Owners of older sinks and worktops want to fit a bridge faucet whose inlets don't line up with the holes they already have. They need a pair of cranked legs, one hot and one cold. Each leg carries the faucet above the deck, brings water up to it and takes up the difference in spacing. This brief covers one complete leg with its fittings.

A fitter installs it, working blind and by hand under the deck and with a spanner above it. The legs stand in plain view in wet kitchens, beside an expensive faucet. This is a premium product: looks and a dry cupboard matter more than the last saving in cost.

The maker is a general plumbing-fittings firm with machining, tube work, casting, forging, pressing, moulding, polishing and plating in house or nearby. Seals and standard hardware are bought.

| Need | Target or limit |
|---|---|
| Volume | 6,000 legs a year |
| Spacing taken up by a pair | at least ±55 mm, any value between |
| Top of leg above deck | 75 to 105 mm |
| Overall height | 175 mm at most |
| Foot seen on deck | 46 mm across at most |
| Room under deck | 65 mm circle about the hole |
| Deck | 1 to 50 mm thick, hole 25 to 35 mm, no splashes through |
| Faucet inlet | 3/4-14 NPSM male, flat end |
| Supply hose | 1/2-14 NPSM female, seals on a flat end; nut up to 30 mm over corners |
| Person leaning | 200 N sideways at the faucet joint |
| Fitter's torque | 2 to 4 N m by hand below; up to 20 N m by spanner above |
| Water | 8.6 bar, 5 to 71 °C; proof 34.5 bar for one minute |
| Flow | 8 l/min at 1.5 m/s or less |
| Lead in wetted metal | 0.25% at most (NSF/ANSI 372) |
| Mass | 0.35 kg at most |

# The design

**Taking up the spacing without a moving water seal**

Each leg must shift its outlet by at least 27.5 mm in any direction if a pair is to cover ±55 mm. One way is a fixed lower leg with a swivel above the deck. That puts a moving seal under 8.6 bar in a visible joint. The other way is to let the whole leg turn in its deck hole before it is clamped. Then nothing that holds pressure has to move. I take the second, with 31.5 mm between two parallel upright axes, so a pair covers ±63 mm. The deck clamp holds the setting, and the faucet then ties the two legs together.

The load sets the rest. 200 N at the faucet joint, 82.5 mm above the deck, tips the leg with 16.5 N m. Across the crank it also tries to swing it with 200 N × 31.5 mm = 6.3 N m.

**One casting, and a nut that must get past it**

Flow fixes the bore. At 8 l/min a 10 mm bore runs at 1.7 m/s, which is too fast; 13 mm has 133 mm² and runs at 1.0 m/s. With 2.5 mm of wall the tube is 18 mm outside. A 21 mm tube would add about 60 g and break the mass limit.

A bent tube is the obvious rival. At a bend radius of 27 mm the crank would fit the height. But the flange, the shoulder and the thick threaded shank would have to be brazed on, with visible joints to clean, polish and leak-test on every leg. At 6,000 a year I prefer a gravity die casting round a sand core. Both axes lie in the parting plane, and the core is held at both open ends. The casting lets me bend at 13 mm radius, with 45 degree bends. The ends are turned in offset jaws, and the leg is polished and chromed.

The faucet needs a loose nut, because neither the faucet nor the set leg can turn. Its lip has to catch a flange at the top, so the nut must come on from the bottom, over the shank and round both bends. That rules out casting the visible foot in one with the leg: a foot that covers a 35 mm hole won't pass through a nut. So the leg has only a small shoulder, 21.8 mm across. The lip's hole is 22.2 mm and the flange 24.2 mm. The nut clears the shoulder by 0.2 mm a side and catches the flange by 1.0 mm, or 0.8 mm inside its broken edge. That is tight, and both diameters need watching in production.

The union nut is hexagon bar in CW617N brass, 28.6 mm across flats for a 1-1/8 in spanner. The gasket, 24 × 16 × 2 mm, lies on the flat flange. In rubber, a quarter turn past contact would be 0.45 mm, or 23% squeeze, at about 10 N m, and the fitter may pull 20. So it is cut from drinking-water aramid fibre sheet, bound with nitrile rubber. The inlet meets it 6.0 mm below the nut's mouth. The thread is full to about 7.1 mm, so the inlet stops on the gasket and not on the run-out.

**A foot that locks to the leg**

A plain foot that slid up to the shoulder would carry the clamp too, but it would hang loose while the fitter works below, and water could follow the clearance down the shank. I screw the escutcheon up the shank thread until its 45 degree seat meets a cone under the shoulder. With friction of 0.15, 12 N m takes about 4.3 mm of effective lever, which gives 2.8 kN. Undoing it takes about 10 N m by estimate, more than the 6.3 N m of swing. The thread ends in an 18.4 mm neck below the cone, so the cone stays unbroken and closes the thread against splashes.

The foot is turned from C360 brass, 41 mm across, with an O-ring of 36 × 1.5 mm in a recess 1.2 mm deep. The rim lands on the deck at 20% squeeze. A hub of 24.5 mm centres the leg in small holes. For larger ones a reversible moulded ring offers steps of 30.5 and 33.5 mm; the idle step hides in a pocket under the foot.

**Clamping blind, by hand**

Rubber against the deck keeps the clamp sprung, but a nut turning on rubber wastes the fitter's effort. With friction of 0.8 at 21 mm radius, 4 N m would give only about 210 N, and flattening the O-ring takes about 320 N by estimate. So a bought PTFE washer, 1.5 mm thick, goes between nut and rubber. With friction of 0.1 there and 0.15 in the thread, each kilonewton costs about 4.1 N m. Hand torque of 2 to 4 N m then gives 490 to 980 N.

The back nut needs wings, and turning them from brass bar would waste most of the bar. Moulding a thread in plastic needs an unscrewing core. I mould the nut in PA6-GF30 over a turned C360 bush. The wings span 56 mm and leave 34 mm between them for the hose nut. Under a 50 mm deck the dish leaves 9 mm of shank thread for the hose, and the wings end 1 mm above the shank's end.

The bush is 5.5 mm long, three pitches, but only about 2.4 full turns after its lead-in. The height limit would allow a longer shank and a taller nut. I leave it: 980 N over about 137 mm² of thread is 7 MPa, and a longer tail adds mass and hangs lower under thin sinks.

At the other end, a 1 mm deck brings the bush up close to the escutcheon's hub. With 0.5 mm of PTFE it would stand only 0.5 mm below. Washer and dish give about 0.3 mm by estimate, and the spread of the parts' thicknesses could use up the other 0.2 mm, so that the load missed the deck. That is why the PTFE is 1.5 mm thick: it sets the back nut 1 mm lower. Thicker rubber would do so too, but would let the leg lean further. The bush now stands 1.5 mm below the hub, and the nut's boss 1.0 mm below the centring ring. Under load 1.2 and 0.7 mm are left. The shank has the same millimetre added, to keep the hose's thread.

**Putting it together**

The union nut goes over the shank and up to the flange, and the gasket drops into it. The O-ring is pressed into the escutcheon, which is screwed up and seated with a pin spanner. Then come the centring ring, rubber washer, PTFE washer and back nut. The fitter takes the last three off, turns the ring to suit the hole or leaves it out, drops the shank through the deck and puts them back from below.

**Where it stands against the brief**

Spacing is met at ±63 mm, height above deck at 90.5 mm, overall height at 156.5 mm, the foot at 41 mm and the room below at 56 mm, or 62 mm about the hole when the hub sits 3 mm off centre in a 30.5 mm one. Mass is met at about 0.30 kg, of which the leg is 0.22 kg. Flow is met at 1.0 m/s. Both threads match, and the hose nut has its room. The volume suits one casting die and two small moulds. Cost is not costed.

Deck thickness is met up to 51 mm, but isn't shown at 1 mm. There the boss keeps 0.7 mm from the centring ring under load. The parts' thicknesses may use up 0.6 mm of it: 0.3 mm for the rubber, and 0.1 mm each for the PTFE, the ring and the boss. The last 0.1 mm rests on an estimated give, which has to be measured; if it is over 0.4 mm, the ring's steps must be thinner. Holes of 25 to 35 mm are clamped. A wide step of 34 mm would leave a gap in the sealing: it wouldn't enter holes between 33.5 and 34 mm, and with the narrow one the hole's edge could come out to 18.75 mm from the axis, right under the O-ring. So the wide step is 33.5 mm. A 35 mm hole's edge then stays within 17.5 + 0.75 = 18.25 mm, just inside the O-ring's contact. Tightness against splashes is to be tested.

Pressure in the leg is met: 34.5 bar puts 11 MPa in the tube wall. The gasket joint at proof pressure and over 5 to 71 °C is to be tested; water at 8.6 bar parts it with only 270 N over a 20 mm seal.

The leg's strength under 200 N is met. At the neck, bending gives 34 MPa, the seat's preload 21 and the clamp 7, so 62 MPa in a brass that yields near 150. The clamp is another matter. The O-ring pushes back with about 320 N, and only the rest of the clamp's force, times the 20.5 mm rim radius, keeps the foot flat: up to 13.5 N m at 980 N, and 3.5 at 490 N. So even at 4 N m of hand torque 200 N lifts the far side of the foot, and a 46 mm foot wouldn't stop that. With a PTFE friction of 0.2 the clamp gives only about 650 N and 6.8 N m. The leg can't tip right over, because the back nut rises with it and squeezes the rubber washer until the clamp pulls with 16.5 N m / 20.5 mm = 805 N, less than the 980 N it carries at full torque. This leaves out the O-ring's remaining push and the washer's uneven squeeze, which work against each other. At worst it starts from 325 N, with 2 N m and a friction of 0.2. The other 480 N take about 0.15 mm of give by estimate. That moves the faucet joint 0.6 mm and lifts the far side of the foot 0.3 mm, which is all of the O-ring's squeeze. So 200 N is held, but the foot lifts, and at 2 N m the leg doesn't stand firm. That stays open: a harder deck washer, to cut the lift, and a thicker, softer O-ring, to keep touching through it, must be worked out before release. Whether the foot stays dry and the back nut tight after repeated leaning is to be tested. The grip against swinging is about 9 N m at full clamp by estimate, still to be tested; at 2 N m of hand torque it is only about 6 N m, so the 6.3 N m is not assured there. Once the faucet is on, one leg can't swing without the other, and the pair grips with 2 × 6 = 12 N m by estimate.

Spanner torque is met in the metal. At 4.2 mm of effective lever 20 N m pulls with 4.8 kN, and the nut's lip bears on 58 mm² of flange with 83 MPa, where the leg's brass yields near 150. There is no hard stop, so the gasket carries the whole load. That is 19 MPa on its 251 mm², or 35 MPa if an inlet bored to 20 mm bears on only 138 mm². Rubber would be overloaded; aramid fibre sheet is made for such loads, but its maker's limit for so narrow a ring has to be checked against the 35 MPa. Its sealing is to be tested with the joint. The inlet also has only about 2.4 full turns in the nut.

Lead is met. The leg is poured in C87850, a silicon brass with 0.09% lead at most, against the 0.25% allowed. The leaded brass of the union nut, escutcheon and bush lies outside the seals.

design.py (build123d, millimetres) builds the pieces and their assembly, and ends with product, the parts list, where each made piece names the folder of its shop programs. Its other words: bodies: what moves as one, the first standing still; joins: how the copies of a body hold; joints: a tree, each at 0 in the pose drawn; after: joints that move first; stops: copies that meet at the end of a range; order: each copy with the way it comes from, and how far; show: about six seconds of the product at work; stands: false if it is held, hung or bolted down; mounted: what a wall, door or bench holds; comes_out: pulls right out; slack: loose by nature, but captive; along: threaded on before the wire is fixed; part_of: the larger machine; carries: the load of its use; yearly: how many are made in a year; spec: the ratings, loads, sizes and flows of such a product; tolerances: datums, sizes and fits that matter, by piece.

FILE: design.py
"""Cranked leg for a deck-mounted bridge faucet: one of a pair, with its union and its deck clamp."""
from math import radians, sqrt, tan

from build123d import *


INCH = 25.4
PITCH = INCH / 14
OUTLET_D, OUTLET_MINOR = 26.3, 24.6  # 3/4-14 NPSM-2B, for the faucet's inlet
INLET_D, INLET_MINOR = 20.9, 19.0  # 1/2-14 NPSM-2A, for the supply hose

HEIGHT = 156.5  # top of the union nut to the end of the shank
ABOVE_DECK = 90.5
DECK_Z = HEIGHT - ABOVE_DECK
DECK, DECK_MIN = 25, 1  # the clamp takes decks 1 to 51 thick with holes of 25 to 35 (1-3/8 in), and is set for 25 thick

# Union nut
NUT_AF = (1 + 1 / 8) * INCH  # for a 1-1/8 in spanner
NUT_H, NUT_CORNER_D = 13, 32.2  # the corners are turned blunt
NUT_FACE_D, NUT_CHAMFER_ANGLE = 28.3, 30
NUT_BEVEL = (NUT_CORNER_D - NUT_FACE_D) / 2 * tan(radians(NUT_CHAMFER_ANGLE))
NUT_MOUTH_D = 26.7
NUT_THREAD_L = 8  # full past the top of the squeezed gasket, so the faucet's inlet stops on the gasket; it runs out at the flange's face
LIP_D, LIP_T, LIP_EDGE = 22.2, 2, 0.3  # passes the shoulder and both bends, and catches the flange
NUT_Z, NUT_TURN = HEIGHT - NUT_H, 30

# Escutcheon
ROSE_D, ROSE_H, ROSE_RIM = 41, 6.5, 1.2
ROSE_MOUTH_D, DOME_R = 22.6, 20  # the mouth is a 45 degree seat for the leg's shoulder
BROW_D, BROW_H = 35, 4  # from here the dome rolls down to the rim
RING_BORE, RING_CORD = 36, 1.5  # the O-ring lies on the deck outside its widest hole, and keeps splashes out
RECESS_D, RECESS_H, UNDERCUT_ANGLE = 39, 1.2, 82  # undercut to keep the O-ring in; the deck squeezes it by a fifth
HUB_D, HUB_H, HUB_EDGE = 24.5, 1, 0.3  # lengthens the thread, and centres the leg in holes of 25 to 30.5
POCKET_D = 35  # takes the idle step of the centring ring
PIN_D, PIN_H, PIN_CIRCLE = 3, 1.6, 29  # for the pin spanner that seats the escutcheon with 12 N m at the works

# Centring ring: wide step down for holes of 33.5 to 35, narrow step down from 30.5, left out of smaller ones
WIDE_STEP_D, NARROW_STEP_D = 33.5, 30.5
STEP_H = 1.5  # under the thinnest deck it stays clear of the back nut's boss, with the washer squeezed
CENTRING_BORE = HUB_D - 0.3  # it is stretched over the hub

# Leg
TUBE_D = 18
BORE_D, BORE_CHAMFER = 13, 0.5  # the waterway runs from end to end
OFFSET, BEND_ANGLE, BEND_R = 31.5, 45, 13
KNEE_Z = DECK_Z + 27  # where the sloping run meets the shank's axis
SHOULDER_Z, SHOULDER_D, SHOULDER_EDGE = DECK_Z + ROSE_H, 21.8, 0.3
FLARE_D, FLARE_Z, FLARE_R = SHOULDER_D - 2 * SHOULDER_EDGE, SHOULDER_Z + SHOULDER_EDGE, 2
CONE_Z = SHOULDER_Z - (ROSE_MOUTH_D - SHOULDER_D) / 2  # below this the shoulder is a cone, which seats in the escutcheon
CONE_FOOT_D, NECK_D, NECK_L = 19.8, 18.4, 1.3  # the thread ends in a neck, and leaves the cone unbroken
NECK_Z = CONE_Z - (SHOULDER_D - CONE_FOOT_D) / 2
THREAD_Z = NECK_Z - NECK_L
FLANGE_D, FLANGE_T, FLANGE_EDGE = 24.2, 3, 0.2  # the broken edge clears the corner of the nut's seat
COLLAR_D, COLLAR_H, COLLAR_BLEND = 21.7, 2.5, 4  # centres the union nut
TIP_CHAMFER = 1.3  # starts the shank's thread
FLANGE_Z = NUT_Z + LIP_T
SEAT_Z = FLANGE_Z + FLANGE_T
COLLAR_Z = FLANGE_Z - COLLAR_H
UNION_PLANE = Plane.XZ.offset(OFFSET)
UNION_AXIS = Axis((0, -OFFSET, 0), (0, 0, 1))

# Flat rings
GASKET_D, GASKET_BORE = 24, 16
GASKET_T = 2  # drinking-water aramid fibre sheet, which carries the fitter's 20 N m
WASHER_D, WASHER_BORE, WASHER_T = 48, 36, 2  # under the deck; its bore clears the centring ring below a thin one
SLIP_T = 1.5  # the back nut turns on this washer, not on the rubber: 2 to 4 N m clamp with 490 to 980 N; it also keeps the nut low under a thin deck
WASHER_Z = DECK_Z - DECK - WASHER_T
BACK_NUT_Z = WASHER_Z - SLIP_T

# Back nut, moulded over a threaded brass bush
BUSH_D, BUSH_RISE, BUSH_MOUTH_D = 24, 2, 21.3  # it stays 1.5 clear of the escutcheon's hub on the thinnest deck
KNURL_D, KNURL_H = 32, 1.5  # a knurled collar takes the torque, and carries the clamping load out toward the washers
DISH_D, DISH_T = 47, 3.5  # thin enough to leave 8 of thread for the hose under the thickest deck
RIM_H, RIM_T = 5, 3
BOSS_D, BOSS_H = WASHER_BORE - 0.5, 2  # centres both washers
WING_GAP, WING_SPAN, WING_T = 34, 56, 4  # the hose's nut goes between the wings, which stand out past the dish for grip
WING_H = 11.5  # under the thickest deck they end level with the shank, clear of a spanner on the hose's nut
DRAFT, CORNER_R, ROOT_R = 1, 1.2, 0.8


def blend_length(diameter, radius):
    """How far a hollow blend runs along the tube as it widens to this diameter."""
    step = (diameter - TUBE_D) / 2
    return sqrt(step * (2 * radius - step))


TUBE_FOOT = FLARE_Z + blend_length(FLARE_D, FLARE_R)
TUBE_TOP = COLLAR_Z - blend_length(COLLAR_D, COLLAR_BLEND)


def crank(diameter, start, end):
    """A round rod along the leg's axis, between two heights: upright, bend, slope, bend, upright."""
    upper_knee = KNEE_Z + OFFSET / tan(radians(BEND_ANGLE))
    with BuildPart() as rod:
        with BuildLine(Plane.YZ):
            FilletPolyline((0, start), (0, KNEE_Z), (-OFFSET, upper_knee), (-OFFSET, end), radius=BEND_R)
        with BuildSketch(Plane.XY.offset(start)):
            Circle(diameter / 2)
        sweep()
    return rod.part


def make_leg():
    tube, shank, collar, flange = TUBE_D / 2, INLET_D / 2, COLLAR_D / 2, FLANGE_D / 2
    neck, shoulder, flare = NECK_D / 2, SHOULDER_D / 2, FLARE_D / 2
    with BuildPart() as leg:
        add(crank(TUBE_D, TUBE_FOOT, TUBE_TOP))
        with BuildSketch(Plane.XZ):  # shank, neck and shoulder
            with BuildLine():
                Polyline((tube, TUBE_FOOT), (0, TUBE_FOOT), (0, 0), (shank - TIP_CHAMFER, 0), (shank, TIP_CHAMFER), (shank, THREAD_Z),
                         (neck, THREAD_Z), (neck, NECK_Z), (CONE_FOOT_D / 2, NECK_Z), (shoulder, CONE_Z),
                         (shoulder, SHOULDER_Z), (flare, FLARE_Z))
                RadiusArc((flare, FLARE_Z), (tube, TUBE_FOOT), FLARE_R)
            make_face()
        revolve(axis=Axis.Z)
        with BuildSketch(UNION_PLANE):  # collar and flange
            with BuildLine():
                Polyline((collar, COLLAR_Z), (collar, FLANGE_Z), (flange - FLANGE_EDGE, FLANGE_Z), (flange, FLANGE_Z + FLANGE_EDGE),
                         (flange, SEAT_Z), (0, SEAT_Z), (0, TUBE_TOP), (tube, TUBE_TOP))
                RadiusArc((tube, TUBE_TOP), (collar, COLLAR_Z), COLLAR_BLEND)
            make_face()
        revolve(axis=UNION_AXIS)
        add(crank(BORE_D, 0, SEAT_Z), mode=Mode.SUBTRACT)  # waterway
        flats = leg.faces().filter_by(Plane.XY).sort_by(Axis.Z)
        chamfer([end.inner_wires()[0].edge() for end in (flats[0], flats[-1])], BORE_CHAMFER)
    return leg.part


def make_union_nut():
    lip, seat, bore, mouth = LIP_D / 2, OUTLET_MINOR / 2, OUTLET_D / 2, NUT_MOUTH_D / 2
    face, corner, run_out = NUT_FACE_D / 2, NUT_CORNER_D / 2, NUT_H - NUT_THREAD_L
    with BuildPart() as nut:
        with BuildSketch():
            RegularPolygon(NUT_AF / 2, 6, major_radius=False)
        extrude(amount=NUT_H)
        with BuildSketch(Plane.XZ):  # chamfers and blunt corners outside; lead-in, thread, seat and lip inside
            Polygon((face, 0), (corner, NUT_BEVEL), (corner, NUT_H - NUT_BEVEL), (face, NUT_H),
                    (mouth, NUT_H), (bore, NUT_H - (mouth - bore)), (bore, run_out + (bore - seat)), (seat, run_out),
                    (seat, LIP_T), (lip, LIP_T), (lip, LIP_EDGE), (lip + LIP_EDGE, 0), align=None)
        revolve(axis=Axis.Z, mode=Mode.INTERSECT)
    return nut.part


def make_escutcheon():
    # It is screwed tight against the leg's shoulder. That seat sets the leg's height, takes the clamping load,
    # locks the two together, and shuts the thread against splashes, metal on metal
    bore, mouth, rim, hub, recess = INLET_D / 2, ROSE_MOUTH_D / 2, ROSE_D / 2, HUB_D / 2, RECESS_D / 2
    with BuildPart() as rose:
        with BuildSketch(Plane.XZ):
            with BuildLine():
                Polyline((mouth, ROSE_H), (bore, ROSE_H - (mouth - bore)), (bore, -HUB_H), (hub - HUB_EDGE, -HUB_H),
                         (hub, HUB_EDGE - HUB_H), (hub, STEP_H), (POCKET_D / 2, STEP_H), (POCKET_D / 2, RECESS_H), (recess, RECESS_H),
                         (recess - RECESS_H / tan(radians(UNDERCUT_ANGLE)), 0), (rim, 0), (rim, ROSE_RIM))
                dome = RadiusArc((mouth, ROSE_H), (BROW_D / 2, BROW_H), DOME_R)
                TangentArc(dome @ 1, (rim, ROSE_RIM), tangent=dome % 1)
            make_face()
        revolve(axis=Axis.Z)
        with BuildSketch(Plane.XY.offset(STEP_H)):  # holes for the pin spanner
            with PolarLocations(PIN_CIRCLE / 2, 2):
                Circle(PIN_D / 2)
        extrude(amount=PIN_H, mode=Mode.SUBTRACT)
    return rose.part


def make_centring_ring():
    with BuildPart() as ring:
        for diameter, height in (NARROW_STEP_D, STEP_H), (WIDE_STEP_D, -STEP_H):
            with BuildSketch():
                Circle(diameter / 2)
                Circle(CENTRING_BORE / 2, mode=Mode.SUBTRACT)
            extrude(amount=height, taper=DRAFT)
    return ring.part


def make_bush():
    """In the back nut's coordinates."""
    bore, mouth, sleeve, knurl = INLET_D / 2, BUSH_MOUTH_D / 2, BUSH_D / 2, KNURL_D / 2
    with BuildPart() as bush:
        with BuildSketch(Plane.XZ):
            Polygon((bore, -DISH_T), (knurl, -DISH_T), (knurl, KNURL_H - DISH_T), (sleeve, KNURL_H - DISH_T),
                    (sleeve, BUSH_RISE), (mouth, BUSH_RISE), (bore, BUSH_RISE - (mouth - bore)), align=None)
        revolve(axis=Axis.Z)
    return bush.part


def make_back_nut():
    """The face that carries the washers is z = 0; the mould parts at the underside of the dish."""
    underside = Plane.XY.offset(-DISH_T)
    with BuildPart() as nut:
        with BuildSketch(underside):  # dish
            Circle(DISH_D / 2)
        extrude(amount=DISH_T, taper=DRAFT)
        with BuildSketch(underside):  # rim
            Circle(DISH_D / 2)
            Circle(DISH_D / 2 - RIM_T, mode=Mode.SUBTRACT)
        extrude(amount=DISH_T - RIM_H, taper=DRAFT)
        with BuildSketch(underside) as wings:
            Rectangle(WING_SPAN, WING_T)
            Rectangle(WING_GAP, WING_T, mode=Mode.SUBTRACT)
            fillet(wings.vertices(), CORNER_R)
        extrude(amount=DISH_T - WING_H, taper=DRAFT)
        extrude(wings.sketch, amount=DISH_T - ROOT_R, taper=DRAFT)
        fillet(nut.edges().group_by(Axis.Z)[0], ROOT_R)
        fillet(nut.faces().filter_by(underside).sort_by_distance(underside.origin)[0].edges(), ROOT_R)  # roots of rim and wings
        with BuildSketch():  # boss
            Circle(BOSS_D / 2)
        extrude(amount=BOSS_H, taper=DRAFT)
        with Locations(Plane(underside.origin, z_dir=(0, 0, -1))):  # the bush's place
            CounterBoreHole(BUSH_D / 2, KNURL_D / 2, KNURL_H)
    return nut.part


def flat_ring(outside, bore, thickness):
    with BuildPart() as ring:
        with BuildSketch():
            Circle(outside / 2)
            Circle(bore / 2, mode=Mode.SUBTRACT)
        extrude(amount=thickness)
    return ring.part


def make_gasket():
    return flat_ring(GASKET_D, GASKET_BORE, GASKET_T)


def make_deck_washer():
    return flat_ring(WASHER_D, WASHER_BORE, WASHER_T)


def make_slip_washer():
    return flat_ring(WASHER_D, WASHER_BORE, SLIP_T)


def make_o_ring():
    with BuildPart() as ring:
        Torus((RING_BORE + RING_CORD) / 2, RING_CORD / 2)
    return ring.part


if __name__ == "__main__":
    assembly = Compound(children=[
        Location((0, 0, 0)) * make_leg(),  # Leg-1
        Location((0, -OFFSET, NUT_Z), (0, 0, NUT_TURN)) * make_union_nut(),  # Union nut-1
        Location((0, -OFFSET, SEAT_Z)) * make_gasket(),  # Gasket-1
        Location((0, 0, DECK_Z)) * make_escutcheon(),  # Escutcheon-1
        Location((0, 0, DECK_Z + RECESS_H - RING_CORD / 2)) * make_o_ring(),  # O-ring-1
        Location((0, 0, DECK_Z)) * make_centring_ring(),  # Centring ring-1
        Location((0, 0, WASHER_Z)) * make_deck_washer(),  # Deck washer-1
        Location((0, 0, BACK_NUT_Z)) * make_slip_washer(),  # Slip washer-1
        Location((0, 0, BACK_NUT_Z)) * make_back_nut(),  # Back nut-1
        Location((0, 0, BACK_NUT_Z)) * make_bush(),  # Bush-1
    ])

UP, DOWN = [0, 0, 1], [0, 0, -1]


def pipe_thread(male, d, start, end):
    return [{"male": male, "d": d, "pitch": PITCH, "from": [0, 0, start], "to": [0, 0, end]}]


def clamp_angle(deck):
    """How far the back nut turns to meet a deck of this thickness."""
    return (DECK - deck) / PITCH * 360


product = {
    "name": "Cranked leg for a bridge faucet",
    "yearly": 6000,
    "part_of": "bridge faucet",
    "stands": False,
    "mounted": ["Centring ring-1", "Escutcheon-1"],  # the deck, gripped between escutcheon and washer, is left out
    "pieces": {
        "Leg": {"folder": "leg", "material": "brass C87850", "finish": "chrome",
                "threads": pipe_thread(True, INLET_D, 0, THREAD_Z)},
        "Union nut": {"folder": "union_nut", "material": "brass CW617N", "finish": "chrome",
                      "threads": pipe_thread(False, OUTLET_D, NUT_H, NUT_H - NUT_THREAD_L)},
        "Gasket": {"folder": "gasket", "material": "rubber NBR with aramid fibre", "finish": "black rubber"},
        "Escutcheon": {"folder": "escutcheon", "material": "brass C360", "finish": "chrome",
                       "threads": pipe_thread(False, INLET_D, ROSE_H, -HUB_H)},
        "O-ring": {"bought": f"ORING {RING_BORE}x{RING_CORD}", "material": "rubber EPDM"},
        "Centring ring": {"folder": "centring_ring", "material": "TPE", "finish": "black plastic"},
        "Deck washer": {"folder": "deck_washer", "material": "rubber EPDM", "finish": "black rubber"},
        "Slip washer": {"bought": f"ptfe washer {WASHER_BORE} x {WASHER_D} x {SLIP_T}", "material": "ptfe", "finish": "white plastic", "grams": 2.6},
        "Back nut": {"folder": "back_nut", "material": "PA6-GF30", "finish": "black plastic"},
        "Bush": {"folder": "bush", "material": "brass C360", "finish": "brass",
                 "threads": pipe_thread(False, INLET_D, BUSH_RISE, -DISH_T)},
    },
    "bodies": {
        "base": ["Centring ring-1"],
        "rose": ["Escutcheon-1", "O-ring-1"],
        "leg": ["Leg-1", "Gasket-1"],
        "union": ["Union nut-1"],
        "clamp": ["Back nut-1", "Bush-1", "Slip washer-1", "Deck washer-1"],
    },
    "joins": [["O-ring-1", "Escutcheon-1", "snap"], ["Back nut-1", "Bush-1", "overmould"], ["Gasket-1", "Leg-1", "rests"],
              ["Slip washer-1", "Back nut-1", "rests"], ["Deck washer-1", "Slip washer-1", "rests"]],
    "joints": [
        # Leg and escutcheon swing as one in the deck's hole, at one height, to suit the faucet's spacing.
        # The deck clamp, at its full torque, then holds them by friction with about 9 N m, and the faucet ties both legs together
        {"name": "swing", "type": "hinge", "on": "base", "moves": "rose", "at": [0, 0, DECK_Z], "axis": UP},
        # Done up at the works, and undone only to change the union nut
        {"name": "seat", "type": "screw", "on": "rose", "moves": "leg", "at": [0, 0, DECK_Z], "axis": UP,
         "pitch": PITCH, "range": [0, (SHOULDER_Z + 1) / PITCH * 360], "after": {"clamp": clamp_angle(DECK_Z)}, "comes_out": True},
        # The washers ride up with the back nut, and stop turning once the rubber meets the deck
        {"name": "clamp", "type": "screw", "on": "leg", "moves": "clamp", "at": [0, 0, BACK_NUT_Z], "axis": UP,
         "pitch": PITCH, "range": [clamp_angle(DECK_Z), clamp_angle(DECK_MIN)], "comes_out": True},
        # The union nut is loose but captive. Off the faucet it also drops down the crank; on it, it climbs
        # the inlet's thread, and its lip draws flange and gasket up tight. It is drawn at that height
        {"name": "union", "type": "hinge", "on": "leg", "moves": "union", "at": [0, -OFFSET, NUT_Z], "axis": UP, "slack": True},
    ],
    "stops": [{"joint": "seat", "at": 0, "between": ["Leg-1", "Escutcheon-1"]}],
    "order": [
        {"put": ["Leg-1"]},
        {"put": ["Union nut-1"], "along": "Leg-1"},
        {"put": ["Gasket-1"], "from": UP, "travel": NUT_H},
        {"group": "rose", "steps": [{"put": ["Escutcheon-1"]}, {"put": ["O-ring-1"], "from": DOWN, "travel": ROSE_H}]},
        {"put": ["@rose"], "from": DOWN, "travel": SHOULDER_Z + 5},
        {"put": ["Centring ring-1"], "from": DOWN, "travel": DECK_Z + 5},
        {"put": ["Deck washer-1"], "from": DOWN, "travel": WASHER_Z + 10},
        {"put": ["Slip washer-1"], "from": DOWN, "travel": WASHER_Z + 10},
        # The back nut is not slid on to its bush, but moulded round it
        {"group": "nut", "steps": [{"put": ["Bush-1"]}, {"put": ["Back nut-1"], "from": UP, "travel": WING_H + BUSH_RISE + 1}]},
        {"put": ["@nut"], "from": DOWN, "travel": WASHER_Z + 10},
    ],
    "carries": [{"on": ["Leg-1"], "newtons": 200}],
    "spec": {
        "size": [None, None, HEIGHT],
        "use": "indoor, wet",
        "celsius": [5, 71],
        "mates": [["Leg-1", "1/2-14 NPSM"], ["Union nut-1", "3/4-14 NPSM"]],
        "flows": [{"of": "water", "bar": 8.6, "in": [0, 0, 2], "out": [0, -OFFSET, SEAT_Z - 2], "bore": 12}],
        "loads": [{"in": "Leg-1", "bar": 34.5}, {"joint": "clamp", "newton_metres": 4}, {"joint": "union", "newton_metres": 20},
                  {"on": "Leg-1", "newtons": 200, "way": [1, 0, 0], "at": [0, -OFFSET, SEAT_Z]}],
    },
    "tolerances": {"Leg": {"datums": [[(COLLAR_D + FLANGE_D) / 4, -OFFSET, FLANGE_Z]],  # underside of the flange
                           "features": [{"at": [GASKET_BORE / 2, -OFFSET, SEAT_Z], "place": 0.1, "ra": 1.6},  # gasket seat
                                        {"at": [(BORE_D + INLET_MINOR) / 4, 0, 0], "place": 0.1, "ra": 1.6}]},  # hose seat, cut with the cone
                   "Escutcheon": {"datums": [[(RECESS_D + ROSE_D) / 4, 0, 0]],  # rim, which stands on the deck
                                  "features": [{"at": [(RING_BORE + RING_CORD) / 2, 0, RECESS_H], "place": 0.05, "ra": 1.6}]}},  # O-ring's seat
    "show": [
        {"move": {"swing": 120}, "seconds": 1},
        {"move": {"swing": -90}, "seconds": 1.5},
        {"move": {"swing": 0}, "seconds": 0.8},
        {"move": {"clamp": clamp_angle(12)}, "seconds": 2},
        {"move": {"union": 360}, "seconds": 1.2},
    ],
}
